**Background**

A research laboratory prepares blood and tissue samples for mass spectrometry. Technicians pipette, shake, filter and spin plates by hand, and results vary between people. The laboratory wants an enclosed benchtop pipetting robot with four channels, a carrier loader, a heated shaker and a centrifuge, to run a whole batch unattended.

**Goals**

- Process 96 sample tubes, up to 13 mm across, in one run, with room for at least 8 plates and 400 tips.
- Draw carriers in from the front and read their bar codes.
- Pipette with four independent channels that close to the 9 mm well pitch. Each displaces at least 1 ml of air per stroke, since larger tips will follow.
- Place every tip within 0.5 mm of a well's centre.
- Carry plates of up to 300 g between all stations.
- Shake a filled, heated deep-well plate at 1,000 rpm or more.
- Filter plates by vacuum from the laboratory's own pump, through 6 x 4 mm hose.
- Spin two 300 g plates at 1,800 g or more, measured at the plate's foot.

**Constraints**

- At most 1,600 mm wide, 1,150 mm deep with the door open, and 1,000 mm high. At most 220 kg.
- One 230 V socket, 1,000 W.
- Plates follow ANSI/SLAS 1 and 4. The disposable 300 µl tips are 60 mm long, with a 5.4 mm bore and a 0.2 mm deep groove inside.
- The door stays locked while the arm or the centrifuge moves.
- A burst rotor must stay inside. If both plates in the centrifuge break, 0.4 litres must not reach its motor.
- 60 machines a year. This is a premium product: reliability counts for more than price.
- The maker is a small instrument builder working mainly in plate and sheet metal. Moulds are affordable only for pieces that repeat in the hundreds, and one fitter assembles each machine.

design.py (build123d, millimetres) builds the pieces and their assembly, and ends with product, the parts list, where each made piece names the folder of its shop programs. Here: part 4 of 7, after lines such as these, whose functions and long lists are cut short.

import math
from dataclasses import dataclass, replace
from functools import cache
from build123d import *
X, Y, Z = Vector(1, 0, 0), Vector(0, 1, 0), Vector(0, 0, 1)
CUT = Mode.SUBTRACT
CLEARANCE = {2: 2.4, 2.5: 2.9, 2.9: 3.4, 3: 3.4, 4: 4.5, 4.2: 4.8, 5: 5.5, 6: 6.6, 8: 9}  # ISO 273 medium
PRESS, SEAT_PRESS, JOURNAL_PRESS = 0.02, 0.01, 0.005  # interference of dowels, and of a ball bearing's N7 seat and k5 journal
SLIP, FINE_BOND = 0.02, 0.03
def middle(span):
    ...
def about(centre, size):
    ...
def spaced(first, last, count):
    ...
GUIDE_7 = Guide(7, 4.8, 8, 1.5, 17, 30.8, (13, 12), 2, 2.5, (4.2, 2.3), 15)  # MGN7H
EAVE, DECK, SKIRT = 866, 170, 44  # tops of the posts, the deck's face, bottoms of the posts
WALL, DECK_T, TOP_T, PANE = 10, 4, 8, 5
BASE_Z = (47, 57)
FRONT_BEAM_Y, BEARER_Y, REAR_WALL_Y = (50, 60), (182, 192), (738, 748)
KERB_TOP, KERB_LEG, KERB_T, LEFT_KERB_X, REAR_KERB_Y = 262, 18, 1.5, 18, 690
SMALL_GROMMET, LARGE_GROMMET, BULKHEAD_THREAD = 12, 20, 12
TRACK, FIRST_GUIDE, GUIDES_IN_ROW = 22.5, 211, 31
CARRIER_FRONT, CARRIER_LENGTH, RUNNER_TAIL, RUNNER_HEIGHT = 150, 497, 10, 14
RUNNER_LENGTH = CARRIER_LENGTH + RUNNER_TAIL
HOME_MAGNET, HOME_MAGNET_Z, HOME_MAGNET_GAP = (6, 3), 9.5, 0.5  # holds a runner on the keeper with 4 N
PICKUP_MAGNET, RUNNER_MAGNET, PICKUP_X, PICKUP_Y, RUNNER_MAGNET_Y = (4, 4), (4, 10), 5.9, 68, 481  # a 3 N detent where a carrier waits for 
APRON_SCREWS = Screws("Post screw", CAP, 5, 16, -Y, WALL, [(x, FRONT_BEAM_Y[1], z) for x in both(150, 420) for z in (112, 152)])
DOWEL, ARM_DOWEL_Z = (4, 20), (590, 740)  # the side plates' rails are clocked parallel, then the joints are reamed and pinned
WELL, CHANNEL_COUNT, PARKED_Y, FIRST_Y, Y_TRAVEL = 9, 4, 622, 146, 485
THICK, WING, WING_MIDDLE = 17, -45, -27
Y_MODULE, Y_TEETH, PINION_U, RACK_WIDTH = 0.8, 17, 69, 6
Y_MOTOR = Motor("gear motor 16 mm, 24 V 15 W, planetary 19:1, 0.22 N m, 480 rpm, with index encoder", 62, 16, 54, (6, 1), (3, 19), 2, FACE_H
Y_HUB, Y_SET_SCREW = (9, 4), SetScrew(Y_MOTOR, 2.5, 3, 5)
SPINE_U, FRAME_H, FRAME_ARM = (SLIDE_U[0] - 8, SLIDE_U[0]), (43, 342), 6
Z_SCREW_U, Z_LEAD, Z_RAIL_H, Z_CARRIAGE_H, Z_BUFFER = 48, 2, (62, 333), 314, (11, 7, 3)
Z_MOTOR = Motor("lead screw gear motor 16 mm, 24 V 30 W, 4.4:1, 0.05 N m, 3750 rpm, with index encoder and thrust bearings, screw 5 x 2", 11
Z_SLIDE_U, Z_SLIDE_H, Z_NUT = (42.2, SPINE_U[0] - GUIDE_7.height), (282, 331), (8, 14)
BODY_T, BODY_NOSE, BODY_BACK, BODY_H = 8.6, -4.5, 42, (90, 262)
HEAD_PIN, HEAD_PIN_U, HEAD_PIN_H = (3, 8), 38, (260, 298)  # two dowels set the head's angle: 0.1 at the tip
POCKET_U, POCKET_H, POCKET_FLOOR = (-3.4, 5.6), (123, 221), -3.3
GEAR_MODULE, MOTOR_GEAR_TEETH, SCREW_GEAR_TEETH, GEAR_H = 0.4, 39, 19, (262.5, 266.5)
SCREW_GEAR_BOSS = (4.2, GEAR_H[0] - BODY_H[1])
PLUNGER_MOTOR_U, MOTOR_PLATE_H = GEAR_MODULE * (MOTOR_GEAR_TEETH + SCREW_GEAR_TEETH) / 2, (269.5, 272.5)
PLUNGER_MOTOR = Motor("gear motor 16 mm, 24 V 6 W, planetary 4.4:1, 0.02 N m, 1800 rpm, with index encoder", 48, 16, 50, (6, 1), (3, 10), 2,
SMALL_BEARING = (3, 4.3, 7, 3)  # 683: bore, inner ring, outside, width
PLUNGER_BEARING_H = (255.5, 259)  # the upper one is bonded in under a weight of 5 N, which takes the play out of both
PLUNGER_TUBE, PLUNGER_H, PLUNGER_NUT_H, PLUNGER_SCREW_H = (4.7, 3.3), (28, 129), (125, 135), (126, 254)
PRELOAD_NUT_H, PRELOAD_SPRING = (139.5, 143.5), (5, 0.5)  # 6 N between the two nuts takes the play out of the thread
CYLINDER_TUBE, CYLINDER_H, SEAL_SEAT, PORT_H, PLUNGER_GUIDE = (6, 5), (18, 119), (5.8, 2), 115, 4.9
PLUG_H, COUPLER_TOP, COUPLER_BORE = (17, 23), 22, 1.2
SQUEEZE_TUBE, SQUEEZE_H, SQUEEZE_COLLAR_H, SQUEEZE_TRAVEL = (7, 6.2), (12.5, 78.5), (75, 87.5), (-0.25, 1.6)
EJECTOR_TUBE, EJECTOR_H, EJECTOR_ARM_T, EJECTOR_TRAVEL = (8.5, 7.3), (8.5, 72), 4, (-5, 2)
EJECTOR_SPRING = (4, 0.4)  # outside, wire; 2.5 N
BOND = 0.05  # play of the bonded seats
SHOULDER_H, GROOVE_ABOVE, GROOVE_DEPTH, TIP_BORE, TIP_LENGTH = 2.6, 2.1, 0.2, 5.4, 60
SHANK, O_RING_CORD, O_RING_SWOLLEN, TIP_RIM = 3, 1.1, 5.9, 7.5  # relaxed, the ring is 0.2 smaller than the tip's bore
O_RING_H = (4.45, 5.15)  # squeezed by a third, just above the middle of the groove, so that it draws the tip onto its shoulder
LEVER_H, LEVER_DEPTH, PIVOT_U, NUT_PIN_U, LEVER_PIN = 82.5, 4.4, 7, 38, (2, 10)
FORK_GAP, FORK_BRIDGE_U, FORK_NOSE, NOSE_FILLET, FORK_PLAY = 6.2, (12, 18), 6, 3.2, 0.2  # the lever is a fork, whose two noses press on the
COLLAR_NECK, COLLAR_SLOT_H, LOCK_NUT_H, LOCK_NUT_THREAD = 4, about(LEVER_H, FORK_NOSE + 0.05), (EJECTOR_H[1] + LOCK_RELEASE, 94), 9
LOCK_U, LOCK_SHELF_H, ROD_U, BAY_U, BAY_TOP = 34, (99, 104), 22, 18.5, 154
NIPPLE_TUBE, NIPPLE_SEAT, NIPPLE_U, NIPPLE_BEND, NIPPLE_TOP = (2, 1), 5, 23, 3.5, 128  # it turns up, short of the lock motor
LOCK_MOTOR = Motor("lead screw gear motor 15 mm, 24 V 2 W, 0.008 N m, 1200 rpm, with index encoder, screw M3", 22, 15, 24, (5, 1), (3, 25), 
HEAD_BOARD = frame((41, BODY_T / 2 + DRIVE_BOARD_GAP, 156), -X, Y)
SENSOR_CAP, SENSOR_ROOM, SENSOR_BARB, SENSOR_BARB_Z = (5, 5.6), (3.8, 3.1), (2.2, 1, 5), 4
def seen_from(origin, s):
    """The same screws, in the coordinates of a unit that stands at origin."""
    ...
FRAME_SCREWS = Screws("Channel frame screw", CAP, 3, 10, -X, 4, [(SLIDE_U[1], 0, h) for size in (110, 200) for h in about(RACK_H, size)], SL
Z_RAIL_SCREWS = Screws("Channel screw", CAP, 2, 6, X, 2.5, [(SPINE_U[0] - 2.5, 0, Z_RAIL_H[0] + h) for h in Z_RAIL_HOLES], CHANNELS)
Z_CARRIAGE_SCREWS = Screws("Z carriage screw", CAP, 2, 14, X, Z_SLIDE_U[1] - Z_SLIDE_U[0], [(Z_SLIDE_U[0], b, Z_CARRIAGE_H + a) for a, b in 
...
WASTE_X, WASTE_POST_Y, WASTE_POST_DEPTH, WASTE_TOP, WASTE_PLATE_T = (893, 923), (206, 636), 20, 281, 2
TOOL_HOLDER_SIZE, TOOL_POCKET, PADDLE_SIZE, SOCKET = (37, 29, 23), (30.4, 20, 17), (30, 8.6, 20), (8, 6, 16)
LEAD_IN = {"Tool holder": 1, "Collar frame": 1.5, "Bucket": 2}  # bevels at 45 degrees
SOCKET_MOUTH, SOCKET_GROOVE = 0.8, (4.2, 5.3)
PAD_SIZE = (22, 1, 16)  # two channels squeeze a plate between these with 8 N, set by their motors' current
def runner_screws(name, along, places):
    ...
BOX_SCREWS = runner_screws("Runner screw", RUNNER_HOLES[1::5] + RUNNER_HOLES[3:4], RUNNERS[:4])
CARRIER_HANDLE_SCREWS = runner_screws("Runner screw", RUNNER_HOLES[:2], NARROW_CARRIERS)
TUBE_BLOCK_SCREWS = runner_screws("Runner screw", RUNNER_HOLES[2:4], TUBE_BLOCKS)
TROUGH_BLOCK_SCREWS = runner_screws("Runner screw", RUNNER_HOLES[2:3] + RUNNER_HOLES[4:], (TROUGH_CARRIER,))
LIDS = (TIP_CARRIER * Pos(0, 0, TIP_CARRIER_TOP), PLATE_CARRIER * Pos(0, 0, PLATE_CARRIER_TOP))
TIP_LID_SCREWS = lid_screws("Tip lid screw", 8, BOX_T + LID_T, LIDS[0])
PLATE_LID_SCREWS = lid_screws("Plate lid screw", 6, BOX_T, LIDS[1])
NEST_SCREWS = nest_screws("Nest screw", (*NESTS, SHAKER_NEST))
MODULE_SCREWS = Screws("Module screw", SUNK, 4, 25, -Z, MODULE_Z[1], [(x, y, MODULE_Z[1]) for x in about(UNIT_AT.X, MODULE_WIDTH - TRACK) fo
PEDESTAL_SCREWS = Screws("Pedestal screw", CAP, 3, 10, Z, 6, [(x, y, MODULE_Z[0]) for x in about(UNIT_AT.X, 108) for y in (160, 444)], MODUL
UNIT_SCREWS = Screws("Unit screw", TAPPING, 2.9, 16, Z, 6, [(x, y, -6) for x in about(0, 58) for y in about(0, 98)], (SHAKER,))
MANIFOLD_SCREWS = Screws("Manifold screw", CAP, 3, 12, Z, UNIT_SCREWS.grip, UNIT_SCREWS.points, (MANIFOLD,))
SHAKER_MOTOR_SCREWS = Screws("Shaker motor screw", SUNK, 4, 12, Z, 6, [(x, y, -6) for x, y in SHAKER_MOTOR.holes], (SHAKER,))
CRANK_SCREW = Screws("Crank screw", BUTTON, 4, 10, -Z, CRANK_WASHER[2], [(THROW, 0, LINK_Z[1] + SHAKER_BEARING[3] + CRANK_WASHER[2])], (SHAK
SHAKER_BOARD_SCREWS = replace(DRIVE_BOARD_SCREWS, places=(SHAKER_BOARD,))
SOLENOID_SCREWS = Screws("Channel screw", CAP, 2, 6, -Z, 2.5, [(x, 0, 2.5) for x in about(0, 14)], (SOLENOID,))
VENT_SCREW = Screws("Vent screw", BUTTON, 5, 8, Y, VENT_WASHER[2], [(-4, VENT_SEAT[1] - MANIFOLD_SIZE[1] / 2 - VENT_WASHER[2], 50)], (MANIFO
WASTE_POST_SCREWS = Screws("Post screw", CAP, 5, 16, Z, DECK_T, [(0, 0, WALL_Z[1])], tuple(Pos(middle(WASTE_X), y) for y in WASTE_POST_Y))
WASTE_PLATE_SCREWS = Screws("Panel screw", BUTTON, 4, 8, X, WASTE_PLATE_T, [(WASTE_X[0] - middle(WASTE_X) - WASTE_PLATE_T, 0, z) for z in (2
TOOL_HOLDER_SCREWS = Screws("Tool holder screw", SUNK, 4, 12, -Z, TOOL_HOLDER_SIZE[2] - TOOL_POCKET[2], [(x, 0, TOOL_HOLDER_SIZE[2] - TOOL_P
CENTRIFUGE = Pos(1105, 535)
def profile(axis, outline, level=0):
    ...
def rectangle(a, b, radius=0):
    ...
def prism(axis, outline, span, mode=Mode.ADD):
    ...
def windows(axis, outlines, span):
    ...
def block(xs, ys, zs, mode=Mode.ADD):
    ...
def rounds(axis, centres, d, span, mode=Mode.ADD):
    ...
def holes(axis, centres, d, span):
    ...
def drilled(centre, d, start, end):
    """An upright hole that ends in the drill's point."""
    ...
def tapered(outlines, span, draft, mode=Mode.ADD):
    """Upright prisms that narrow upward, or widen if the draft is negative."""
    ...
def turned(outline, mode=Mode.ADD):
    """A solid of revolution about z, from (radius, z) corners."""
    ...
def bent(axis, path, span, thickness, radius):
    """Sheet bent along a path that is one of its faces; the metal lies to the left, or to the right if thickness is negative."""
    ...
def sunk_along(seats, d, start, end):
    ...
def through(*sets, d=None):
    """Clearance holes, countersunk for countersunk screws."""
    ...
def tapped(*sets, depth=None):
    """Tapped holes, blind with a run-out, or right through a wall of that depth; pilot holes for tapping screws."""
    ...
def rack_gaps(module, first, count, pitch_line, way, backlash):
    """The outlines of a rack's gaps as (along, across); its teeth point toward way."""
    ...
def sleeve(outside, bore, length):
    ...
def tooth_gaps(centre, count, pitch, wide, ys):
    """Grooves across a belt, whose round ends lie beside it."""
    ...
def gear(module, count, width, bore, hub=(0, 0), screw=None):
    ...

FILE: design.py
@cache
def make_y_pinion():
    return gear(Y_MODULE, Y_TEETH, RACK_WIDTH, Y_MOTOR.shaft[0] + SLIP, Y_HUB, Y_SET_SCREW)


@cache
def make_motor_gear():
    return gear(GEAR_MODULE, MOTOR_GEAR_TEETH, GEAR_H[1] - GEAR_H[0], PLUNGER_MOTOR.shaft[0] + FINE_BOND)


@cache
def make_screw_gear():  # its boss holds the bearing's inner ring against the screw's collar
    return gear(GEAR_MODULE, SCREW_GEAR_TEETH, GEAR_H[1] - GEAR_H[0], SMALL_BEARING[0] + FINE_BOND, SCREW_GEAR_BOSS)


@cache
def make_channel_frame():
    (low, high), (inner, outer) = FRAME_H, SPINE_U
    foot, head = low + FRAME_ARM, high - FRAME_ARM
    outline = lambda face: [(42.6, low), (outer, low), (outer, high), (34, high), (34, head), (face, head, 3.2), (face, foot, 3.2), (42.6, foot)]
    with BuildPart() as piece:
        prism("y", outline(inner), about(0, THICK))
        prism("y", outline(inner - 1), (GUIDE_7.size / 2, THICK / 2))  # the rail is laid against this shoulder
        holes("z", [(Z_SCREW_U, 0)], Z_MOTOR.pilot[0] + 0.05, (head, high))
        holes("z", [(Z_SCREW_U, 0)], SMALL_BEARING[2] - SEAT_PRESS, (low, foot))
        tapped(Z_RAIL_SCREWS.own(), FRAME_SCREWS.own(), depth=8)
        tapped(Z_MOTOR_SCREWS.own(), depth=FRAME_ARM)
        tapped(DRIVER_SCREWS.own())
    return piece.part


@cache
def make_z_slide():  # as wide as its carriage: the two are screwed together with their sides pressed on a surface plate
    (low, high), (front, back), ear = Z_SLIDE_H, Z_SLIDE_U, about(middle(HEAD_PIN_H), 48)
    with BuildPart() as piece:
        block(Z_SLIDE_U, about(0, THICK), Z_SLIDE_H)
        prism("y", [(33, ear[0]), (front, ear[0]), (front, low, 3.2), (back, low), (back, ear[1] + 5), (front, ear[1] + 5), (front, ear[1], 3.2), (33, ear[1])], (BODY_T / 2, THICK / 2))
        holes("y", [(HEAD_PIN_U, h) for h in HEAD_PIN_H], HEAD_PIN[0] + PRESS, (BODY_T / 2, THICK / 2))
        holes("z", [(Z_SCREW_U, 0)], Z_MOTOR.shaft[0] + 0.6, Z_SLIDE_H)
        drilled((Z_SCREW_U, 0), Z_NUT[0], low, low + Z_NUT[1])
        through(Z_CARRIAGE_SCREWS.own(), HEAD_SCREWS.own())
    return piece.part


@cache
def make_head_body():
    (low, high), (shelf, bay), ys, r = BODY_H, LOCK_SHELF_H, about(0, BODY_T), 1.6
    (front, back), toe = about(PIVOT_U, LEVER_DEPTH), LEVER_H - LEVER_DEPTH / 2
    lug = [(front, low, r), (front, toe, 2), (back, toe, 2), (back, low, r)]
    motor_bay = [(25, low), (25, shelf, r), (BODY_BACK, shelf), (BODY_BACK, bay), (BAY_U, bay, r), (BAY_U, BAY_TOP, r), (BODY_BACK, BAY_TOP)]
    crown = [(BODY_BACK, 302), (34, 302), (34, MOTOR_PLATE_H[0], r), (22, MOTOR_PLATE_H[0]), (22, high, r), (BODY_NOSE, high)]
    with BuildPart() as piece:
        prism("y", [(BODY_NOSE, low), *lug, *motor_bay, *crown], ys)
        windows("y", [rectangle((10, 35), (167, 239), 4)], ys)
        for side in (-1, 1):
            block(about(PIVOT_U, 8), (side * (FORK_GAP - FORK_PLAY) / 2, side * BODY_T / 2), (toe, low - 3), CUT)
        windows("y", [rectangle(POCKET_U, POCKET_H, 2)], (POCKET_FLOOR, ys[1]))
        holes("z", [(0, 0)], CYLINDER_TUBE[0] + BOND, (low, CYLINDER_H[1]))
        holes("z", [(0, 0)], SEAL_SEAT[0], (low, CYLINDER_H[1] + SEAL_SEAT[1]))
        holes("z", [(0, 0)], PLUNGER_TUBE[0] + 0.2, (low, POCKET_H[0] + 1))
        holes("z", [(0, 0)], 5, (POCKET_H[1] - 1, high))
        drilled((0, 0), SMALL_BEARING[2] + FINE_BOND, high, PLUNGER_BEARING_H[0])
        holes("z", [(ROD_U, 0)], 2.1, (low, bay))
        holes("z", [(LOCK_U, 0)], LOCK_MOTOR.pilot[0] + 0.05, LOCK_SHELF_H)
        holes("x", [(0, PORT_H)], NIPPLE_TUBE[0] + BOND, (0, BAY_U))  # to the pressure sensor
        holes("y", [(PIVOT_U, LEVER_H)], LEVER_PIN[0], ys)
        holes("y", [(HEAD_PIN_U, h) for h in HEAD_PIN_H], HEAD_PIN[0] - PRESS, ys)
        through(LOCK_MOTOR_SCREWS.own())
        tapped(MOTOR_PLATE_SCREWS.own())
        tapped(HEAD_SCREWS.own(), replace(DRIVE_BOARD_SCREWS, places=(HEAD_BOARD,)), depth=BODY_T)
    return piece.part


@cache
def make_motor_plate():
    with BuildPart() as piece:
        prism("z", rectangle((4.7, 32), about(0, BODY_T), 1), MOTOR_PLATE_H)
        holes("z", [(PLUNGER_MOTOR_U, 0)], PLUNGER_MOTOR.pilot[0] + 0.05, MOTOR_PLATE_H)
        through(PLUNGER_MOTOR_SCREWS.own(), MOTOR_PLATE_SCREWS.own(), d=2.2)
    return piece.part


@cache
def make_plunger_screw():
    low, collar = PLUNGER_SCREW_H
    seat, journal = PLUNGER_BEARING_H[0], (SMALL_BEARING[0] + JOURNAL_PRESS) / 2
    with BuildPart() as piece:
        turned([(0, low), (1.5, low), (1.5, collar), (2.1, collar), (2.1, seat), (journal, seat), (journal, GEAR_H[1]), (0, GEAR_H[1])])
    return piece.part


def guided_nut(hs):
    """The head's pocket keeps it from turning."""
    prism("z", rectangle((POCKET_U[0] + 0.1, POCKET_U[1] - 0.1), about(0, -2 * POCKET_FLOOR - 0.2), 0.5), hs)
    holes("z", [(0, 0)], 3, hs)


@cache
def make_plunger_nut():
    with BuildPart() as piece:
        guided_nut(PLUNGER_NUT_H)
        holes("z", [(0, 0)], PLUNGER_TUBE[0] + BOND, (PLUNGER_NUT_H[0], PLUNGER_H[1]))
    return piece.part


@cache
def make_preload_nut():
    with BuildPart() as piece:
        guided_nut(PRELOAD_NUT_H)
    return piece.part


@cache
def make_preload_spring():
    return sleeve(PRELOAD_SPRING[0], PRELOAD_SPRING[0] - 2 * PRELOAD_SPRING[1], PRELOAD_NUT_H[0] - PLUNGER_NUT_H[1])


def make_z_buffer():
    return sleeve(*Z_BUFFER)


def tube(size, span, port=None):
    with BuildPart() as piece:
        turned(rectangle((size[1] / 2, size[0] / 2), span))
        if port:
            holes("x", [(0, port)], 1, (0, size[0]))
    return piece.part


@cache
def make_plunger():
    return tube(PLUNGER_TUBE, PLUNGER_H)


@cache
def make_cylinder():
    return tube(CYLINDER_TUBE, CYLINDER_H, PORT_H)


@cache
def make_squeeze_sleeve():
    return tube(SQUEEZE_TUBE, SQUEEZE_H)


@cache
def make_ejector_sleeve():
    return tube(EJECTOR_TUBE, EJECTOR_H)


@cache
def make_plunger_plug():  # its nose guides the plunger, which keeps clear of the cylinder
    outer, spigot, seat = PLUNGER_GUIDE / 2, (PLUNGER_TUBE[1] - BOND) / 2, PLUNGER_H[0]
    with BuildPart() as piece:
        turned([(0, seat - 4), (outer - 0.4, seat - 4), (outer, seat - 3.3), (outer, seat), (spigot, seat), (spigot, seat + 3.7), (spigot - 0.3, seat + 4), (0, seat + 4)])
    return piece.part


@cache
def make_cylinder_plug():
    (low, high), seat, flange, spigot = PLUG_H, CYLINDER_H[0], CYLINDER_TUBE[0] / 2 - 0.05, (CYLINDER_TUBE[1] - BOND) / 2
    with BuildPart() as piece:
        turned([(0, low), (flange, low), (flange, seat), (spigot, seat), (spigot, high - 0.3), (spigot - 0.3, high), (0, high)])
        holes("z", [(0, 0)], SHANK, PLUG_H)
    return piece.part


@cache
def make_coupler():  # its plain shank is bonded in the plug, on a height gauge; a new O-ring is rolled on over the disc
    disc, rim, bore, r, top = O_RING_H[0], TIP_BORE / 2 - 0.03, COUPLER_BORE / 2, (SHANK - FINE_BOND) / 2, COUPLER_TOP - 0.3
    with BuildPart() as piece:
        turned([(bore, 0), (1.8, 0), (2.2, 0.5), (2.2, SHOULDER_H), (rim - 0.15, SHOULDER_H), (rim, SHOULDER_H + 0.15), (rim, disc), (SHANK / 2, disc), (SHANK / 2, SQUEEZE_H[0]),
                (r, SQUEEZE_H[0] + 0.5), (r, top - 0.3), (r - 0.3, top), (bore, top)])
    return piece.part


@cache
def make_squeeze_ring():
    low, seat, bore, spigot = O_RING_H[1], SQUEEZE_H[0], SHANK / 2 + 0.05, (SQUEEZE_TUBE[1] - BOND) / 2
    with BuildPart() as piece:
        turned([(bore, low), (2.55, low), (2.65, low + 0.1), (2.65, seat), (spigot, seat), (spigot, seat + 2.2), (spigot - 0.3, seat + 2.5), (bore, seat + 2.5)])
    return piece.part


@cache
def make_ejector_ring():
    seat, spigot = EJECTOR_H[0], (EJECTOR_TUBE[1] - BOND) / 2
    with BuildPart() as piece:
        turned([(2.8, TIP_RIM), (EJECTOR_TUBE[0] / 2, TIP_RIM), (EJECTOR_TUBE[0] / 2, seat), (spigot, seat), (spigot, seat + 1.7), (spigot - 0.3, seat + 2), (2.8, seat + 2)])
    return piece.part

@cache
def make_squeeze_collar(slotted=True):
    (low, top), r = SQUEEZE_COLLAR_H, BODY_T / 2
    with BuildPart() as piece:
        turned([(0, low), (r - 0.2, low), (r, low + 0.2), (r, top - 0.2), (r - 0.2, top), (0, top)])
        holes("z", [(0, 0)], SQUEEZE_TUBE[1], SQUEEZE_COLLAR_H)
        holes("z", [(0, 0)], SQUEEZE_TUBE[0] + BOND, (low, SQUEEZE_H[1]))
        for side in (-1, 1) if slotted else ():
            windows("y", [collar_slot()], sorted((side * COLLAR_NECK / 2, side * r)))
    return piece.part


def collar_slot():
    return rectangle(about(0, 2 * BODY_T), COLLAR_SLOT_H)


@cache
def make_lock_nut():  # the fork keeps it from turning
    low, high = LOCK_NUT_H
    with BuildPart() as piece:
        prism("z", rectangle((LOCK_U - 4, NUT_PIN_U + 2.5), about(0, FORK_GAP - FORK_PLAY), 0.5), LOCK_NUT_H)
        holes("z", [(LOCK_U, 0)], LOCK_MOTOR.shaft[0], LOCK_NUT_H)
        holes("z", [(LOCK_U, 0)], CLEARANCE[3], (low, high - LOCK_NUT_THREAD))
        holes("y", [(NUT_PIN_U, LEVER_H)], LEVER_PIN[0], about(0, BODY_T))
    return piece.part


def fork_gaps():
    return [rectangle(us, about(0, FORK_GAP), 2.1) for us in ((-FORK_NOSE - 2, FORK_BRIDGE_U[0]), (FORK_BRIDGE_U[1], NUT_PIN_U + 9))]


@cache
def make_lock_lever(forked=True):
    ys, slot = about(0, BODY_T), LEVER_PIN[0] + 0.1
    with BuildPart() as piece:
        rounds("y", [(0, LEVER_H)], FORK_NOSE, ys)
        prism("y", rectangle((0, NUT_PIN_U + 3.5), about(LEVER_H, LEVER_DEPTH), 2), ys)
        fillet([edge for edge in piece.edges().filter_by(Axis.Y) if 1 < edge.center().X < FORK_NOSE / 2 - 0.5], NOSE_FILLET)
        holes("y", [(PIVOT_U, LEVER_H)], LEVER_PIN[0] + 0.05, ys)
        windows("y", [rectangle((NUT_PIN_U - 1.2, NUT_PIN_U + 2.1), about(LEVER_H, slot), slot / 2)], ys)
        if forked:
            windows("z", fork_gaps(), about(LEVER_H, FORK_NOSE))
    return piece.part


@cache
def make_pressure_nipple():
    start, knee = Vector(BAY_U - NIPPLE_SEAT, 0, PORT_H), Vector(NIPPLE_U, 0, PORT_H)
    with BuildPart() as piece:
        with BuildLine():
            FilletPolyline(start, knee, (NIPPLE_U, 0, NIPPLE_TOP), radius=NIPPLE_BEND)
        with BuildSketch(Plane(start, z_dir=X)):
            Circle(NIPPLE_TUBE[0] / 2)
            Circle(NIPPLE_TUBE[1] / 2, mode=CUT)
        sweep()
    return piece.part


@cache
def make_sensor_cap():
    (wide, high), (room, roof), (barb, bore, long) = SENSOR_CAP, SENSOR_ROOM, SENSOR_BARB
    with BuildPart() as piece:
        prism("z", around((wide, wide), 0.5), (0, high))
        rounds("y", [(0, SENSOR_BARB_Z)], barb, (-wide / 2 - long, 0))
        windows("z", [around((room, room))], (0, roof))
        holes("z", [(0, 0)], 2 * bore, (0, SENSOR_BARB_Z + bore / 2))
        holes("y", [(0, SENSOR_BARB_Z)], bore, (-wide / 2 - long, 0))
    return piece.part


@cache
def make_ejector_arm():
    hs = (EJECTOR_H[1] - EJECTOR_ARM_T, EJECTOR_H[1])
    with BuildPart() as piece:
        prism("z", [(3, -3.9), (LOCK_U - 1, -2.5, 1), (LOCK_U - 1, 2.5, 1), (3, 3.9)], hs)
        holes("z", [(0, 0)], EJECTOR_TUBE[0] + BOND, hs)
        holes("z", [(ROD_U, 0)], 2 + BOND, hs)
    return piece.part


@cache
def make_ejector_rod():
    low, groove = EJECTOR_H[1] - EJECTOR_ARM_T, LOCK_SHELF_H[1] - EJECTOR_TRAVEL[0]
    with BuildPart() as piece:
        turned([(0, low), (0.8, low), (1, low + 0.3), (1, groove), (0.75, groove), (0.75, groove + 0.45), (1, groove + 0.45), (1, groove + 1.5), (0, groove + 1.5)])  # DIN 6799 1.5
    return piece.part


@cache
def make_ejector_spring():
    return sleeve(EJECTOR_SPRING[0], EJECTOR_SPRING[0] - 2 * EJECTOR_SPRING[1], BODY_H[0] - EJECTOR_H[1])


@cache
def make_e_clip():
    with BuildPart() as piece:
        turned(rectangle((0.75, 2), (0, 0.4)))
        windows("z", [[(0, -0.64), (-2.1, -0.9), (-2.1, 0.9), (0, 0.64)]], (0, 0.4))
    return piece.part


@cache
def make_coupler_o_ring():  # as it is when squeezed: swollen into the tip's groove
    with BuildPart() as piece:
        turned(rectangle((SHANK / 2, O_RING_SWOLLEN / 2), O_RING_H, (O_RING_H[1] - O_RING_H[0]) / 2 - 0.01))
    return piece.part


@cache
def make_tip():
    groove, bore, end = SHOULDER_H + GROOVE_ABOVE, TIP_BORE / 2, TIP_RIM - TIP_LENGTH
    inside = [(bore + 0.4, TIP_RIM), (bore, TIP_RIM - 0.7), (bore, groove + 0.6), (bore + GROOVE_DEPTH, groove), (bore, groove - 0.6), (bore, SHOULDER_H), (2.25, SHOULDER_H), (2.25, -0.5), (1.6, end + 18), (0.3, end)]
    with BuildPart() as piece:
        turned(inside + [(0.6, end), (2.1, end + 18), (3, -0.5), (3.75, -0.5), (3.75, TIP_RIM)])
    return piece.part


# Loader

def loader_bracket(top):
    with BuildPart() as piece:
        bent("x", [(BRACKET_TOE, BASE_Z[1]), (BRACKET_BACK, BASE_Z[1]), (BRACKET_BACK, top)], about(0, 52), BRACKET_T, BRACKET_T)
        windows("z", [rectangle(about(x, 10), about(y, CLEARANCE[4]), CLEARANCE[4] / 2) for x, y, _ in LOADER_BRACKET_SCREWS.points], about(BASE_Z[1], 8))  # slots, to tighten the belt
    return piece.part


def make_loader_motor_bracket():
    with BuildPart() as piece:
        add(loader_bracket(LOADER_BELT_Z + 22))
        holes("y", [(0, LOADER_BELT_Z)], LOADER_MOTOR.pilot[0] + 0.3, about(BRACKET_BACK, 8))
        through(seen_from(Pos(LOADER_PULLEYS[0], 0), LOADER_MOTOR_SCREWS))
    return piece.part


def make_loader_idler_bracket():
    with BuildPart() as piece:
        add(loader_bracket(LOADER_BELT_Z + 10))
        holes("y", [(0, LOADER_BELT_Z)], 4, about(BRACKET_BACK, 8))
    return piece.part


def make_drip_tray():  # its corners are sealed with silicone
    (left, right), wall, (floor, rim), corner = DRIP_TRAY_X, FRONT_BEAM_Y[1], DRIP_TRAY_Z, 2 * KERB_T + 0.5
    with BuildPart() as piece:
        bent("x", [(wall, DRIP_TRAY_TOP), (wall, floor), (DRIP_TRAY_LIP, floor), (DRIP_TRAY_LIP, rim)], (left + corner, right - corner), KERB_T, KERB_T)
        bent("y", [(left, rim), (left, floor), (right, floor), (right, rim)], (wall + corner, DRIP_TRAY_LIP - corner), KERB_T, KERB_T)
        holes("y", [(x, z) for x, _, z in APRON_SCREWS.points if z < DRIP_TRAY_TOP], 10, (wall, wall + KERB_T))  # the heads of the apron's screws
        through(DRIP_TRAY_SCREWS)
    return piece.part


def make_sled():
    with BuildPart() as piece:
        prism("z", rectangle(SLED_X, SLED_Y, 4), SLED_Z)
        through(SLED_SCREWS, LIFT_MOTOR_SCREWS)
        tapped(BELT_CAP_SCREWS, UPRIGHT_SCREWS, HOLDER_SCREWS, RISER_SCREWS, depth=SLED_T)
    return piece.part


def loader_tooth_gaps():
    return tooth_gaps(middle(BELT_CAP_X), LOADER_CLAMPED_TEETH, LOADER_BELT_PITCH, LOADER_TOOTH_GAP[0], LOADER_BELT_Y)


def make_belt_cap(toothed=True):
    land = SLED_Z[1] + BELT_CAP_LAND
    with BuildPart() as piece:
        block(BELT_CAP_X, BELT_CAP_Y, (SLED_Z[1], SLED_Z[1] + BELT_CAP_T))
        block(BELT_CAP_X, about(middle(LOADER_BELT_Y), 6.6), (SLED_Z[1], land), CUT)
        if toothed:
            windows("z", loader_tooth_gaps(), (SLED_Z[1], land + LOADER_TOOTH_GAP[1]))
        through(BELT_CAP_SCREWS)
    return piece.part


def make_lift_upright():
    with BuildPart() as piece:
        bent("y", [(UPRIGHT_X + 25, SLED_Z[1]), (UPRIGHT_X, SLED_Z[1]), (UPRIGHT_X, LIFT_RAIL_Z[1])], about(LIFT_Y, 26), -BRACKET_T, BRACKET_T)
        through(UPRIGHT_SCREWS)
        tapped(LIFT_RAIL_SCREWS, depth=BRACKET_T)
    return piece.part


def make_lift_angle():
    (left, right), (low, high), wall = LIFT_X, LIFT_Z, (LIFT_X[0], LIFT_X[0] + LIFT_WALL)
    with BuildPart() as piece:
        bent("y", [(right, low), (left, low), (left, high)], LIFT_FOOT_Y, -LIFT_WALL, LIFT_WALL)
        prism("x", rectangle(LIFT_SPAN, (low + 10, high), 3), wall)
        holes("z", [LIFT_SCREW], Z_NUT[0], (low, low + LIFT_WALL))
        holes("x", [(FEED_AT.Y, FEED_AT.Z)], FEED_MOTOR.pilot[0] + 0.1, wall)
        holes("x", [(at.Y, at.Z) for at in FEED_GEARS], 4, wall)
        through(LIFT_CARRIAGE_SCREWS, FEED_MOTOR_SCREWS)
    return piece.part


def make_feed_wheel():
    return gear(FEED_MODULE, FEED_TEETH, FEED_WIDTH, FEED_MOTOR.shaft[0] + SLIP, FEED_HUB, FEED_SET_SCREW)


@cache
def make_feed_gear():
    return gear(FEED_MODULE, FEED_TEETH, FEED_WIDTH, FEED_PIN[0] + 0.1, FEED_GEAR_HUB)


@cache
def make_band_clamp():
    with BuildPart() as piece:
        prism("z", around(CLAMP_SIZE, 2), (0, CLAMP_SIZE[2]))
        windows("x", [rectangle(about(0, BAND_Y[2] - BAND_Y[0] + LEAD_D), about(0, 2 * LEAD_D - 0.4), 1)], about(0, CLAMP_SIZE[0]))
        through(BAND_SCREWS.own())
    return piece.part


def make_band_riser():
    with BuildPart() as piece:
        prism("z", around(CLAMP_SIZE, 2), (-RISER_HEIGHT, 0))
        through(RISER_SCREWS.own())
    return piece.part


def holder_face(low):
    """The holder's front: a ledge under the scanner and a column beside it."""
    ledge = lambda x: SCANNER_CORNER[2] - 0.2 + (x - SCANNER_CORNER[0]) * math.tan(math.radians(SCANNER_TILT))
    left, right = HOLDER_X
    return [(left, low), (right, low), (right, HOLDER_TOP - 8), (right - 8, HOLDER_TOP), (HOLDER_COLUMN - 3, HOLDER_TOP), (HOLDER_COLUMN, ledge(HOLDER_COLUMN)), (left, ledge(left))]


def make_scanner_holder():
    (left, right), (front, back), low = HOLDER_X, HOLDER_Y, SLED_Z[1]
    with BuildPart() as piece:
        prism("y", holder_face(low), HOLDER_Y)
        block((left + 12, right - 10), (SCANNER_CORNER[1] + SCANNER_SIZE[1], back), (SCANNER_CORNER[2], HOLDER_TOP - 12))
        block((left + 10, right - 16), (front, back - HOLDER_WALL), (low, SCANNER_CORNER[2] - HOLDER_WALL), CUT)
        block((left, right), (back, back + 16), (low, low + 6))
        holes("y", [(left + 30, 120)], 12, HOLDER_Y)  # the scanner's lead
        holes("z", [(right - 26, 120)], 8, (200, 222))
        through(HOLDER_SCREWS, SCANNER_SCREWS)
        tapped(HOLDER_COVER_SCREWS)
    return piece.part


def make_holder_cover():
    with BuildPart() as piece:
        prism("y", holder_face(SLED_Z[1] + 6), (HOLDER_Y[0] - 2, HOLDER_Y[0]))
        through(HOLDER_COVER_SCREWS)
    return piece.part


def make_scanner():
    wide, deep, high = SCANNER_SIZE
    with BuildPart() as piece:
        prism("y", [(0, 0, 2), (wide, 0, 2), (wide, high - 10, 2), (wide - 10, high, 2), (0, high, 2)], (0, deep))
        windows("y", [rectangle((3, 35), (13, 55), 1), rectangle((44, 72), (6, 62), 2)], (0, 0.6))  # display and type plate
        windows("y", [rectangle(about(39.5, 0.8), (0, high))], (0, 0.6))
        holes("y", [(77, 8), (77, 50)], 3.5, (0, 2))
        holes("y", SCANNER_HOLES, 4, (deep - 7, deep))
    return piece.part


def make_scanner_display():
    with BuildPart() as piece:
        prism("y", rectangle((3, 35), (13, 55), 1), (0, 0.6))
    return piece.part


# Carriers

def around(size, radius=0, grow=0):
    return rectangle(about(0, size[0] + grow), about(0, size[1] + grow), radius)


@cache
def make_runner():
    with BuildPart() as piece:
        block(RUNNER_X, (0, RUNNER_LENGTH), (0, RUNNER_HEIGHT))
        windows("x", rack_gaps(FEED_MODULE, FEED_Y - CARRIER_FRONT, RUNNER_GAPS, RACK_LINE - DECK, -1, 0.1), RUNNER_X)
        holes("y", [(TRACK / 2, HOME_MAGNET_Z)], HOME_MAGNET[0] - MAGNET_PRESS, (RUNNER_LENGTH - HOME_MAGNET_GAP - HOME_MAGNET[1], RUNNER_LENGTH))
        holes("z", [(PICKUP_X, RUNNER_MAGNET_Y)], RUNNER_MAGNET[0] - MAGNET_PRESS, (0, RUNNER_MAGNET_GAP + RUNNER_MAGNET[1]))  # beside the feed wheels' path
        tapped(runner_screws("", RUNNER_HOLES, (Location(),)))
    return piece.part


def carrier_box(top):
    (left, right), low, corner = (CARRIER_GAP, CARRIER_WIDTH - CARRIER_GAP), RUNNER_HEIGHT, 2 * BOX_T
    with BuildPart() as piece:
        bent("y", [(left, top), (left, low), (right, low), (right, top)], (corner, CARRIER_LENGTH - corner), BOX_T, BOX_T)
    return piece.part


def make_tip_carrier_box():
    top, low, corner = TIP_CARRIER_TOP, RUNNER_HEIGHT, 2 * BOX_T + CARRIER_GAP
    with BuildPart() as piece:
        add(carrier_box(top))
        bent("x", [(0, top), (0, low), (CARRIER_LENGTH, low), (CARRIER_LENGTH, top)], (corner, CARRIER_WIDTH - corner), BOX_T, BOX_T)
        for y in (0, CARRIER_LENGTH - BOX_T):
            block((CARRIER_GAP, CARRIER_WIDTH - CARRIER_GAP), (y, y + BOX_T), (low + 2 * BOX_T + 2, top))
        windows("y", [rectangle(about(CARRIER_WIDTH / 2, 86), (28, 66), 8)], (0, BOX_T))
        through(seen_from(TIP_CARRIER, BOX_SCREWS), seen_from(TIP_CARRIER, TIP_LID_SCREWS))
    return piece.part


def make_plate_carrier_box():
    with BuildPart() as piece:
        add(carrier_box(PLATE_CARRIER_TOP))
        windows("z", [rectangle(about(CARRIER_WIDTH / 2, 84), about(y, 26), 13) for y in (45, 105, 205, 305, 405)], (RUNNER_HEIGHT, RUNNER_HEIGHT + BOX_T))
        through(seen_from(PLATE_CARRIER, BOX_SCREWS), seen_from(PLATE_CARRIER, PLATE_LID_SCREWS))
    return piece.part


def carrier_lid(thickness):
    left, right = CARRIER_GAP + BOX_T, CARRIER_WIDTH - CARRIER_GAP - BOX_T
    with BuildPart() as piece:
        bent("y", [(left, -LID_DROP), (left, 0), (right, 0), (right, -LID_DROP)], (BOX_T + 1, CARRIER_LENGTH - BOX_T - 1), -thickness, thickness)
    return piece.part


def make_tip_carrier_lid():
    with BuildPart() as piece:
        add(carrier_lid(LID_T))
        sunk_along(seen_from(LIDS[0], TIP_LID_SCREWS).seats(), CLEARANCE[3], BOX_T, TIP_LID_SCREWS.grip)
        windows("z", [rectangle(about(CARRIER_WIDTH / 2, RACK_WINDOW[0] + 2.6), about(y, RACK_WINDOW[1] + 2.6), 2) for y in SITES], (-LID_T, 0))
    return piece.part


def make_plate_carrier_lid():
    with BuildPart() as piece:
        add(carrier_lid(BOX_T))
        tapped(seen_from(LIDS[1], NEST_SCREWS), seen_from(LIDS[1], PLATE_LID_SCREWS), depth=BOX_T)
    return piece.part


@cache
def make_plate_nest():
    (wide, deep), post = NEST_SIZE, 14
    with BuildPart() as piece:
        tapered([around(NEST_SIZE, 3)], (0, NEST_HEIGHT), 1)
        tapered([around(MICROPLATE, 1, NEST_PLAY)], (NEST_FLOOR, NEST_HEIGHT), -1, CUT)
        tapered([around(MICROPLATE, 1, NEST_PLAY)], (NEST_HEIGHT - 5, NEST_HEIGHT), -15, CUT)  # leads the plate in
        for size in ((wide - 2 * post, deep), (wide, deep - 2 * post)):
            tapered([around(size)], (NEST_FLOOR, NEST_HEIGHT), -3, CUT)
        tapered([around(NEST_WINDOW, 4)], (0, NEST_FLOOR), -1, CUT)
        through(NEST_SCREWS.own())
    return piece.part


@cache
def make_carrier_handle():
    low, end = RUNNER_HEIGHT, HANDLE_LENGTH - 0.3
    with BuildPart() as piece:
        prism("x", [(0, low), (end, low), (end, HANDLE_TOP + 8, 2), (20, HANDLE_TOP, 6), (0, HANDLE_TOP, 4)], NARROW_X)
        windows("y", [rectangle(about(TRACK / 2, 11), (low + 4, low + 30), 1)], (0, 0.8))  # seat of the bar code label
        windows("x", [rectangle((6, 35), (low + 12, HANDLE_TOP - 8), 8)], NARROW_X)  # finger hole
        holes("z", [(TRACK / 2, y) for y in RUNNER_HOLES[:2]], 8, (low + BOX_T, HANDLE_TOP + 8))
        through(CARRIER_HANDLE_SCREWS.own())
    return piece.part


@cache
def make_tube_block():
    low, wells = RUNNER_HEIGHT, [TUBE_FIRST + k * TUBE_PITCH for k in range(12)]
    with BuildPart() as piece:
        tapered([rectangle(NARROW_X, (HANDLE_LENGTH, HANDLE_LENGTH + TUBE_BLOCK_LENGTH - 0.3), 2)], (low, TUBE_BLOCK_TOP), 0.6)
        tapered([rectangle(about(TRACK / 2, TUBE_WELL), about(y, TUBE_WELL), 2) for y in wells], (low + BOX_T, TUBE_BLOCK_TOP), -0.6, CUT)
        fillet(piece.edges().filter_by_position(Axis.Z, low + BOX_T - 0.01, low + BOX_T + 0.01), WELL_FILLET)
        windows("x", [[(y - 5, TUBE_BLOCK_TOP), (y - 4, low + 16, 3.5), (y + 4, low + 16, 3.5), (y + 5, TUBE_BLOCK_TOP)] for y in wells], NARROW_X)  # the scanner reads the tubes through these
        through(TUBE_BLOCK_SCREWS.own())
    return piece.part


def trough_block(sites):
    low = RUNNER_HEIGHT
    with BuildPart() as piece:
        block(NARROW_X, (sites[0] - TROUGH_PITCH / 2, sites[-1] + TROUGH_PITCH / 2 - 0.3), (low, TROUGH_BLOCK_TOP))
        windows("z", [rectangle(about(TRACK / 2, TROUGH_SIZE[0] + 0.6), about(y, TROUGH_SIZE[1] + 0.6), 2) for y in sites], (low + BOX_T, TROUGH_BLOCK_TOP))
        through(TROUGH_BLOCK_SCREWS.own())
    return piece.part


def make_trough_block_front():
    return trough_block(TROUGH_SITES[:3])


def make_trough_block_rear():
    return trough_block(TROUGH_SITES[3:])


# Labware

@cache
def make_reagent_trough():
    height, collar = TROUGH_SIZE[2], TROUGH_TOP - TROUGH_BLOCK_TOP
    with BuildPart() as piece:
        prism("z", around(TROUGH_SIZE, 2), (collar - height, 0))
        prism("z", around(TROUGH_SIZE, 2, 4), (0, collar))
        windows("z", [around(TROUGH_SIZE, 1, -2)], (collar - height + 1, collar))
    return piece.part


@cache
def make_deep_well_plate():
    with BuildPart() as piece:
        prism("z", around(MICROPLATE, 3), (0, 2.5))
        prism("z", around(MICROPLATE, 2, -6), (2.5, DEEP_WELL_HEIGHT))
        windows("z", [rectangle(about(x, WELL - 1), about(y, WELL - 1)) for x, y in WELLS], (2.5, DEEP_WELL_HEIGHT))
        ribs = [rectangle(about(x, WELL - 2), about(side * (MICROPLATE[1] / 2 - 3), 5)) for x, _ in WELLS[::8] for side in (-1, 1)]
        windows("z", ribs, (2.5, DEEP_WELL_HEIGHT - 2))
    return piece.part


@cache
def make_tip_rack():
    (wide, gap, deep), (apart, lug, high), front = RACK_LATCH, RACK_LUGS, -RACK_SIZE[1] / 2
    with BuildPart() as piece:
        prism("z", around(RACK_SIZE, 3), (0, RACK_SIZE[2]))
        prism("z", around(RACK_WINDOW, 2, 2), (-5, 0))
        windows("z", [around(RACK_WINDOW, 2, -2)], (-5, RACK_SIZE[2]))
        windows("y", [rectangle(about(x, gap), (0, RACK_SIZE[2])) for x in about(0, wide - gap)], (front, front + deep))  # grip tongue
        rounds("z", [(x, front - lug / 4) for x in about(0, apart)], lug, (0, high))
    return piece.part


def pin_field(outline, plate, thickness):
    with BuildPart() as pin:
        turned(outline)
    with BuildPart() as piece:
        prism("z", around(plate, 2), (0, thickness))
        with Locations(*WELLS):
            add(pin.part)
    return piece.part


@cache
def make_racked_tips():  # 96 tips as one piece
    return pin_field([(0, 8 - TIP_LENGTH), (0.6, 8 - TIP_LENGTH), (3.75, 0), (3.75, 8), (TIP_BORE / 2, 8), (TIP_BORE / 2, 2), (0, 2)], RACK_WINDOW, 0.6)


def make_pin_plate():
    return pin_field([(0, 0), (4.2, 0), (2.2, 54), (0, 54)], MICROPLATE, 12)


# Modules

@cache
def make_module_rail():
    with BuildPart() as piece:
        block(about(TRACK / 2, 17), MODULE_RAIL_Y, (0, RUNNER_HEIGHT))
        through(MODULE_SCREWS.own())
    return piece.part


@cache
def make_module_plate():
    with BuildPart() as piece:
        prism("z", rectangle((CARRIER_GAP, MODULE_WIDTH - CARRIER_GAP), (0, CARRIER_LENGTH), 2), MODULE_Z)
        through(MODULE_SCREWS.own(), PEDESTAL_SCREWS.own(), *[seen_from(SHAKER_MODULE, s) for s in (UNIT_SCREWS, SHAKER_MOTOR_SCREWS)])
        tapped(seen_from(SHAKER_MODULE, SHAKER_BOARD_SCREWS), depth=6)
    return piece.part


@cache
def make_pedestal():
    left, right, low = PEDESTAL_INSET, MODULE_WIDTH - PEDESTAL_INSET, MODULE_Z[1]
    with BuildPart() as piece:
        bent("y", [(left + 26, low), (left, low), (left, PEDESTAL_TOP), (right, PEDESTAL_TOP), (right, low), (right - 26, low)], PEDESTAL_Y, -BOX_T, BOX_T)
        tapped(PEDESTAL_SCREWS.own(), seen_from(SHAKER_MODULE, NEST_SCREWS), depth=BOX_T)
    return piece.part

def make_shaker_housing():
    def hull(grow, top):
        prism("z", around(SHAKER_FOOT, 5 + grow / 2, grow), (0, SHAKER_PLINTH))
        loft([profile("z", around(size, 5 + grow / 2, grow), z) for size, z in ((SHAKER_FOOT, SHAKER_PLINTH), (SHAKER_CROWN, top))])

    (front, back), wall, floor = about(0, SHAKER_FOOT[1]), SHAKER_WALL, LINK_Z[0]
    pins, heater_hole = [(x, 0) for x in about(0, LINK_PINS)], [(HEATER_HOLE_X, HEATER_AT[0])]
    with BuildPart() as room:
        hull(-2 * wall, SHAKER_HEIGHT - wall)
        block(about(CLAMP_X, NICHE_WIDTH + 2 * wall), (NICHE_Y[0], back), (NICHE_FLOOR - wall, SHAKER_HEIGHT), CUT)
        block((SCUPPER_X[0] - wall, SCUPPER_X[1] + wall), (0, back), (floor - wall, SHAKER_HEIGHT), CUT)
    with BuildPart() as piece:
        hull(0, SHAKER_HEIGHT)
        add(room.part, mode=CUT)
        prism("z", around(RECESS, 7, 2 * wall), (floor - wall, SHAKER_HEIGHT))
        windows("z", [around(RECESS, 4)], (floor, SHAKER_HEIGHT))
        rounds("z", [(0, 0)], CRANK_HOLE + wall, (floor, BASIN_RIM_Z))
        rounds("z", heater_hole, 13, (floor, BASIN_RIM_Z))
        rounds("z", pins, 9, (HOUSING_PIN_Z - 2, floor))
        rounds("z", [(x, y) for x, y, _ in UNIT_SCREWS.points], 8, (0, SHAKER_PLINTH))
        holes("z", [(0, 0)], CRANK_HOLE, (floor - wall, BASIN_RIM_Z))
        holes("z", heater_hole, 8, (floor - wall, BASIN_RIM_Z))
        holes("z", pins, LINK_PIN[0] + 2 * BOND, (HOUSING_PIN_Z, floor))
        block(SCUPPER_X, (RECESS[1] / 2, back), (floor, BASIN_RIM_Z), CUT)
        block(about(CLAMP_X, NICHE_WIDTH), (NICHE_Y[1], back), (NICHE_FLOOR, SHAKER_HEIGHT), CUT)  # for the rocker's tail
        holes("y", [(CLAMP_X, SOLENOID_Z)], SOLENOID_PIN[0] + 1, NICHE_Y)
        through(seen_from(SHAKER, SOLENOID_SCREWS))
        holes("y", [(CLAMP_X + x, SOLENOID_Z) for x, _, _ in SOLENOID_SCREWS.points], 4.5, (NICHE_Y[0] + SOLENOID_SCREWS.grip, NICHE_Y[1]))
        windows("y", [rectangle(about(SHAKER_LEAD_X, SHAKER_LEAD + 1), (-3, SHAKER_LEAD + 0.5), 2.5)], (back - wall, back))
        windows("y", [rectangle(about(x, SHAKER_VENT_SIZE[0]), (-2, SHAKER_VENT_SIZE[1]), 2) for x in SHAKER_VENTS], (front, front + wall))
        windows("y", [rectangle(about(x, 2.5), (46, 55), 1) for x in spaced(-12, 12, 6)], (front, front + 9))
        tapped(UNIT_SCREWS.own())
    return piece.part


def make_eccentric():
    r, neck, top = COUNTERWEIGHT_R, SHAKER_BEARING[1] - 0.5, LINK_Z[1] + SHAKER_BEARING[3] - 0.3
    with BuildPart() as piece:
        prism("z", [(9, -10, 5), (9, 10, 5), (-4, r, 4), (-r, r, 10), (-r, -r, 10), (-4, -r, 4)], COUNTERWEIGHT_Z)
        rounds("z", [(THROW, 0)], neck, (COUNTERWEIGHT_Z[1], LINK_Z[1]))
        rounds("z", [(THROW, 0)], SHAKER_BEARING[0] - SLIP, (LINK_Z[1], top))
        holes("z", [(0, 0)], SHAKER_MOTOR.shaft[0] + SLIP, (COUNTERWEIGHT_Z[0], COUNTERWEIGHT_Z[1] - 1))
        holes("x", [(0, SHAKER_SET_SCREW.z)], SHAKER_SET_SCREW.d, (0, r))
        tapped(CRANK_SCREW.own())
    return piece.part


def make_cross_link():  # of graphite-filled bearing laminate, 13 g
    slot, end, half = (LINK_PIN[0] + 2 * THROW + 1, LINK_PIN[0] + 0.1), LINK_SIZE / 2, LINK_ARM / 2
    quarter = [(end, -half, 4), (end, half, 4), (half, half, 16)]
    with BuildPart() as piece:
        prism("z", [(x * c - y * s, x * s + y * c, r) for c, s in ((1, 0), (0, 1), (-1, 0), (0, -1)) for x, y, r in quarter], (LINK_Z[0], LINK_Z[1] - LINK_PLAY))
        holes("z", [(0, 0)], 24, LINK_Z)
        windows("z", [rectangle(about(x, slot[0]), about(0, slot[1]), slot[1] / 2) for x in about(0, LINK_PINS)], LINK_Z)
        windows("z", [rectangle(about(0, slot[1]), about(y, slot[0]), slot[1] / 2) for y in about(0, LINK_PINS)], LINK_Z)
    return piece.part


def make_shaker_platform():
    low, half, (left, right), edge = LINK_Z[1], PLATFORM_BOSS / 2, about(CLAMP_X, DOWEL[1]), NEST_SIZE[1] / 2
    with BuildPart() as piece:
        prism("z", around(NEST_SIZE, 3), PLATFORM_Z)
        prism("z", [(left - 8, edge - 1), (right + 8, edge - 1), (right + 8, edge), (right, edge, 3.2), (right, EAR_Y[1]), (left, EAR_Y[1]), (left, edge, 3.2), (left - 8, edge)], PLATFORM_Z)
        block((left, right), EAR_Y, (PLATFORM_Z[1], EAR_TOP))
        windows("z", [rectangle(about(CLAMP_X, CLAMP_T + 0.4), EAR_WINDOW_Y, 3.2)], (PLATFORM_Z[0], EAR_TOP))
        holes("x", [CLAMP_PIVOT], DOWEL[0] - PRESS, (left, right))
        prism("z", around((PLATFORM_BOSS, PLATFORM_BOSS), 6), (low, PLATFORM_Z[0]))
        prism("z", around(NEST_WINDOW, 4, -1), (PLATFORM_Z[1], PLATFORM_Z[1] + NEST_FLOOR - 0.1))  # warms the wells
        holes("z", [(0, 0)], SHAKER_BEARING[2] + BOND, (low, low + SHAKER_BEARING[3]))
        holes("z", [(0, 0)], 15, (low, EAR_TOP))
        holes("z", [(0, y) for y in about(0, LINK_PINS)], LINK_PIN[0] - PRESS, (low, EAR_TOP))
        holes("x", [HEATER_AT], HEATER[0], (-half, HEATER[1] - half))
        tapped(replace(NEST_SCREWS, places=(Pos(0, 0, PLATFORM_Z[1]),)), depth=4)
    return piece.part


def make_plate_clamp():
    (front, back), (near, far), nose, flange = CLAMP_Y, CLAMP_TAIL_Y, (MICROPLATE[1] - NEST_PLAY) / 2, PLATFORM_Z[1] + NEST_FLOOR
    with BuildPart() as piece:
        prism("x", [(nose, flange + 1.2), (front, flange + 1.2, 1.6), (front, 62), (near, 58, 4), (near, CLAMP_TAIL_Z, 1.5), (far, CLAMP_TAIL_Z, 1.5), (back, 62),
                    (back, EAR_TOP, 3.9), (front, EAR_TOP, 3.9), (front, 75, 2), (nose, flange + 2.4)], about(CLAMP_X, CLAMP_T))
        holes("x", [CLAMP_PIVOT], DOWEL[0] + 0.05, about(CLAMP_X, CLAMP_T))
        holes("y", [(CLAMP_X, CLAMP_SPRING_Z)], CLAMP_SPRING[0] + 0.5, (CLAMP_SPRING_Y, back))
    return piece.part


def make_clamp_spring():  # 14 N
    return sleeve(CLAMP_SPRING[0], CLAMP_SPRING[0] - 2 * CLAMP_SPRING[1], EAR_WINDOW_Y[1] - CLAMP_SPRING_Y)


def make_solenoid():  # its face lies on z = 0
    (d, long), guide = SOLENOID_SIZE, SOLENOID_PIN[0] / 2 + 0.03
    with BuildPart() as piece:
        turned([(0, -long), (d / 2, -long), (d / 2, 0), (guide, 0), (guide, -6), (4.55, -6), (4.55, 4 - long), (0, 4 - long)])
        tapped(SOLENOID_SCREWS.own(), depth=5)
    return piece.part


def make_solenoid_plunger():
    (d, tip), rear, front = SOLENOID_PIN, 4 - SOLENOID_SIZE[1], -6 - SOLENOID_STROKE
    with BuildPart() as piece:
        turned([(0, rear), (4.5, rear), (4.5, front), (d / 2, front), (d / 2, tip, 1.5), (0, tip)])
    return piece.part


def make_manifold():
    height, back = MANIFOLD_SIZE[2], MANIFOLD_SIZE[1] / 2
    with BuildPart() as piece:
        prism("z", around(MANIFOLD_SIZE, 4), (0, height))
        windows("z", [around(MANIFOLD_ROOM, MANIFOLD_CORNER)], (MANIFOLD_LEDGE, height))
        windows("z", [around(SUMP, 6.5)], (MANIFOLD_FLOOR, height))
        for centre in COLLAR_PINS:
            drilled(centre, COLLAR_PIN[0] - PRESS, height, height - COLLAR_PIN[1] / 2)
        holes("y", [MANIFOLD_PORT], 5, (0, back))
        tapped(MANIFOLD_SCREWS.own())
        holes("y", [(x, z) for x, _, z in VENT_SCREW.points], VENT_SEAT[0], (-back, VENT_SEAT[1] - back))
        tapped(VENT_SCREW.own(), depth=12)
    return piece.part


def make_manifold_gasket():
    with BuildPart() as piece:
        prism("z", around(COLLAR_SIZE, 4), (0, GASKET_T))
        windows("z", [around(MANIFOLD_ROOM, MANIFOLD_CORNER)], (0, GASKET_T))
        holes("z", COLLAR_PINS, COLLAR_PIN[0], (0, GASKET_T))
    return piece.part


@cache
def make_vacuum_collar():
    height = COLLAR_SIZE[2]
    with BuildPart() as piece:
        prism("z", around(COLLAR_SIZE, 4), (0, height))
        windows("z", [around(MANIFOLD_ROOM, 6.5)], (0, height - 6))
        windows("z", [around(COLLAR_WINDOW, 6.5)], (0, height))
        (d, deep), mouth = COLLAR_PIN_HOLE, 1.4
        holes("z", COLLAR_PINS, d, (0, deep))
        with Locations(*[(x, y, mouth / 2) for x, y in COLLAR_PINS]):
            Cone(d / 2 + mouth, d / 2, mouth, mode=CUT)
    return piece.part


@cache
def make_collar_frame():
    with BuildPart() as piece:
        prism("z", around(COLLAR_SIZE, 4, -4), (0, COLLAR_FRAME_T))
        windows("z", [around(MICROPLATE, FRAME_CORNER, 1)], (0, COLLAR_FRAME_T))
        chamfer(piece.faces().sort_by(Axis.Z)[-1].inner_wires()[0].edges(), LEAD_IN["Collar frame"])
    return piece.part


@cache
def make_collar_gasket():  # a filter plate's skirt seals on it, wherever that lies in the frame
    with BuildPart() as piece:
        prism("z", around(MICROPLATE, FRAME_CORNER, 1), (0, GASKET_T))
        windows("z", [around(COLLAR_WINDOW, 6.5)], (0, GASKET_T))
    return piece.part


def barb(foot, way=1):
    return [(r, foot + way * z) for r, z in ((2, 0), (2, 4), (2.4, 4), (1.8, 8), (1.3, 8))]


def make_hose_nipple():
    with BuildPart() as piece:
        turned([(1.3, -5), (2.5, -5), (2.5, 0), (4.5, 0), (4.5, 3), *barb(3)])
    return piece.part


def make_bulkhead():
    r = BULKHEAD_THREAD / 2
    with BuildPart() as piece:
        turned([*barb(-WALL, -1)[::-1], (r, -WALL), (r, 0), (r + 2, 0), (r + 2, 4), *barb(4)])
    return piece.part


# Tool post

@cache
def make_waste_post():
    with BuildPart() as piece:
        block(about(0, WASTE_X[1] - WASTE_X[0]), about(0, WASTE_POST_DEPTH), (DECK, WASTE_TOP))
        tapped(WASTE_POST_SCREWS.own(), WASTE_PLATE_SCREWS.own(), seen_from(WASTE_POST_SCREWS.places[0], TOOL_HOLDER_SCREWS))
    return piece.part


def make_waste_plate():
    with BuildPart() as piece:
        prism("x", rectangle((WASTE_POST_Y[0] - WASTE_POST_DEPTH / 2, WASTE_POST_Y[1] + WASTE_POST_DEPTH / 2), (DECK + 2, WASTE_TOP - 0.5), 1), (WASTE_X[0] - WASTE_PLATE_T, WASTE_X[0]))
        through(WASTE_PLATE_SCREWS)
    return piece.part


def make_tool_holder():
    height = TOOL_HOLDER_SIZE[2]
    with BuildPart() as piece:
        prism("z", around(TOOL_HOLDER_SIZE, 1), (0, height))
        windows("z", [around(TOOL_POCKET, 3.2)], (height - TOOL_POCKET[2], height))
        chamfer(piece.faces().sort_by(Axis.Z)[-1].inner_wires()[0].edges(), LEAD_IN["Tool holder"])
        holes("y", [(x, 12) for x in about(0, 16)], 5, (-TOOL_HOLDER_SIZE[1] / 2, 0))
        through(TOOL_HOLDER_SCREWS.own())
    return piece.part


@cache
def make_gripper_paddle():
    with BuildPart() as piece:
        prism("z", around(PADDLE_SIZE, 3), (0, PADDLE_SIZE[2]))
        holes("z", [(0, 0)], SOCKET[1], (PADDLE_SIZE[2] - 8, PADDLE_SIZE[2]))
    return piece.part


@cache
def make_paddle_pad():
    wide, thick, high = PAD_SIZE
    with BuildPart() as piece:
        prism("y", rectangle(about(0, wide), (1, 1 + high), 2), (PADDLE_SIZE[1] / 2, PADDLE_SIZE[1] / 2 + thick))
    return piece.part


@cache
def make_paddle_socket():  # inside it has a tip's mouth, groove and shoulder
    outer, shank, rim, bore = SOCKET[0] / 2, (SOCKET[1] - BOND) / 2, SOCKET[2] - 6, TIP_BORE / 2
    nose, (low, high), groove = rim - TIP_RIM, SOCKET_GROOVE, bore + GROOVE_DEPTH
    inside = [(bore + SOCKET_MOUTH, TIP_RIM), (bore, TIP_RIM - SOCKET_MOUTH), (bore, high), (groove, high), (groove, low), (bore, low), (bore, SHOULDER_H), (2.25, SHOULDER_H), (2.25, -0.5), (0, -0.5)]
    with BuildPart() as piece:
        turned([(0, -6), (shank - 0.3, -6), (shank, -5.7), (shank, 0), (outer, 0), (outer, rim), *[(r, nose + h) for r, h in inside]])
    return piece.part


# Centrifuge

def in_centrifuge(*sets):
    return [seen_from(CENTRIFUGE, s) for s in sets]
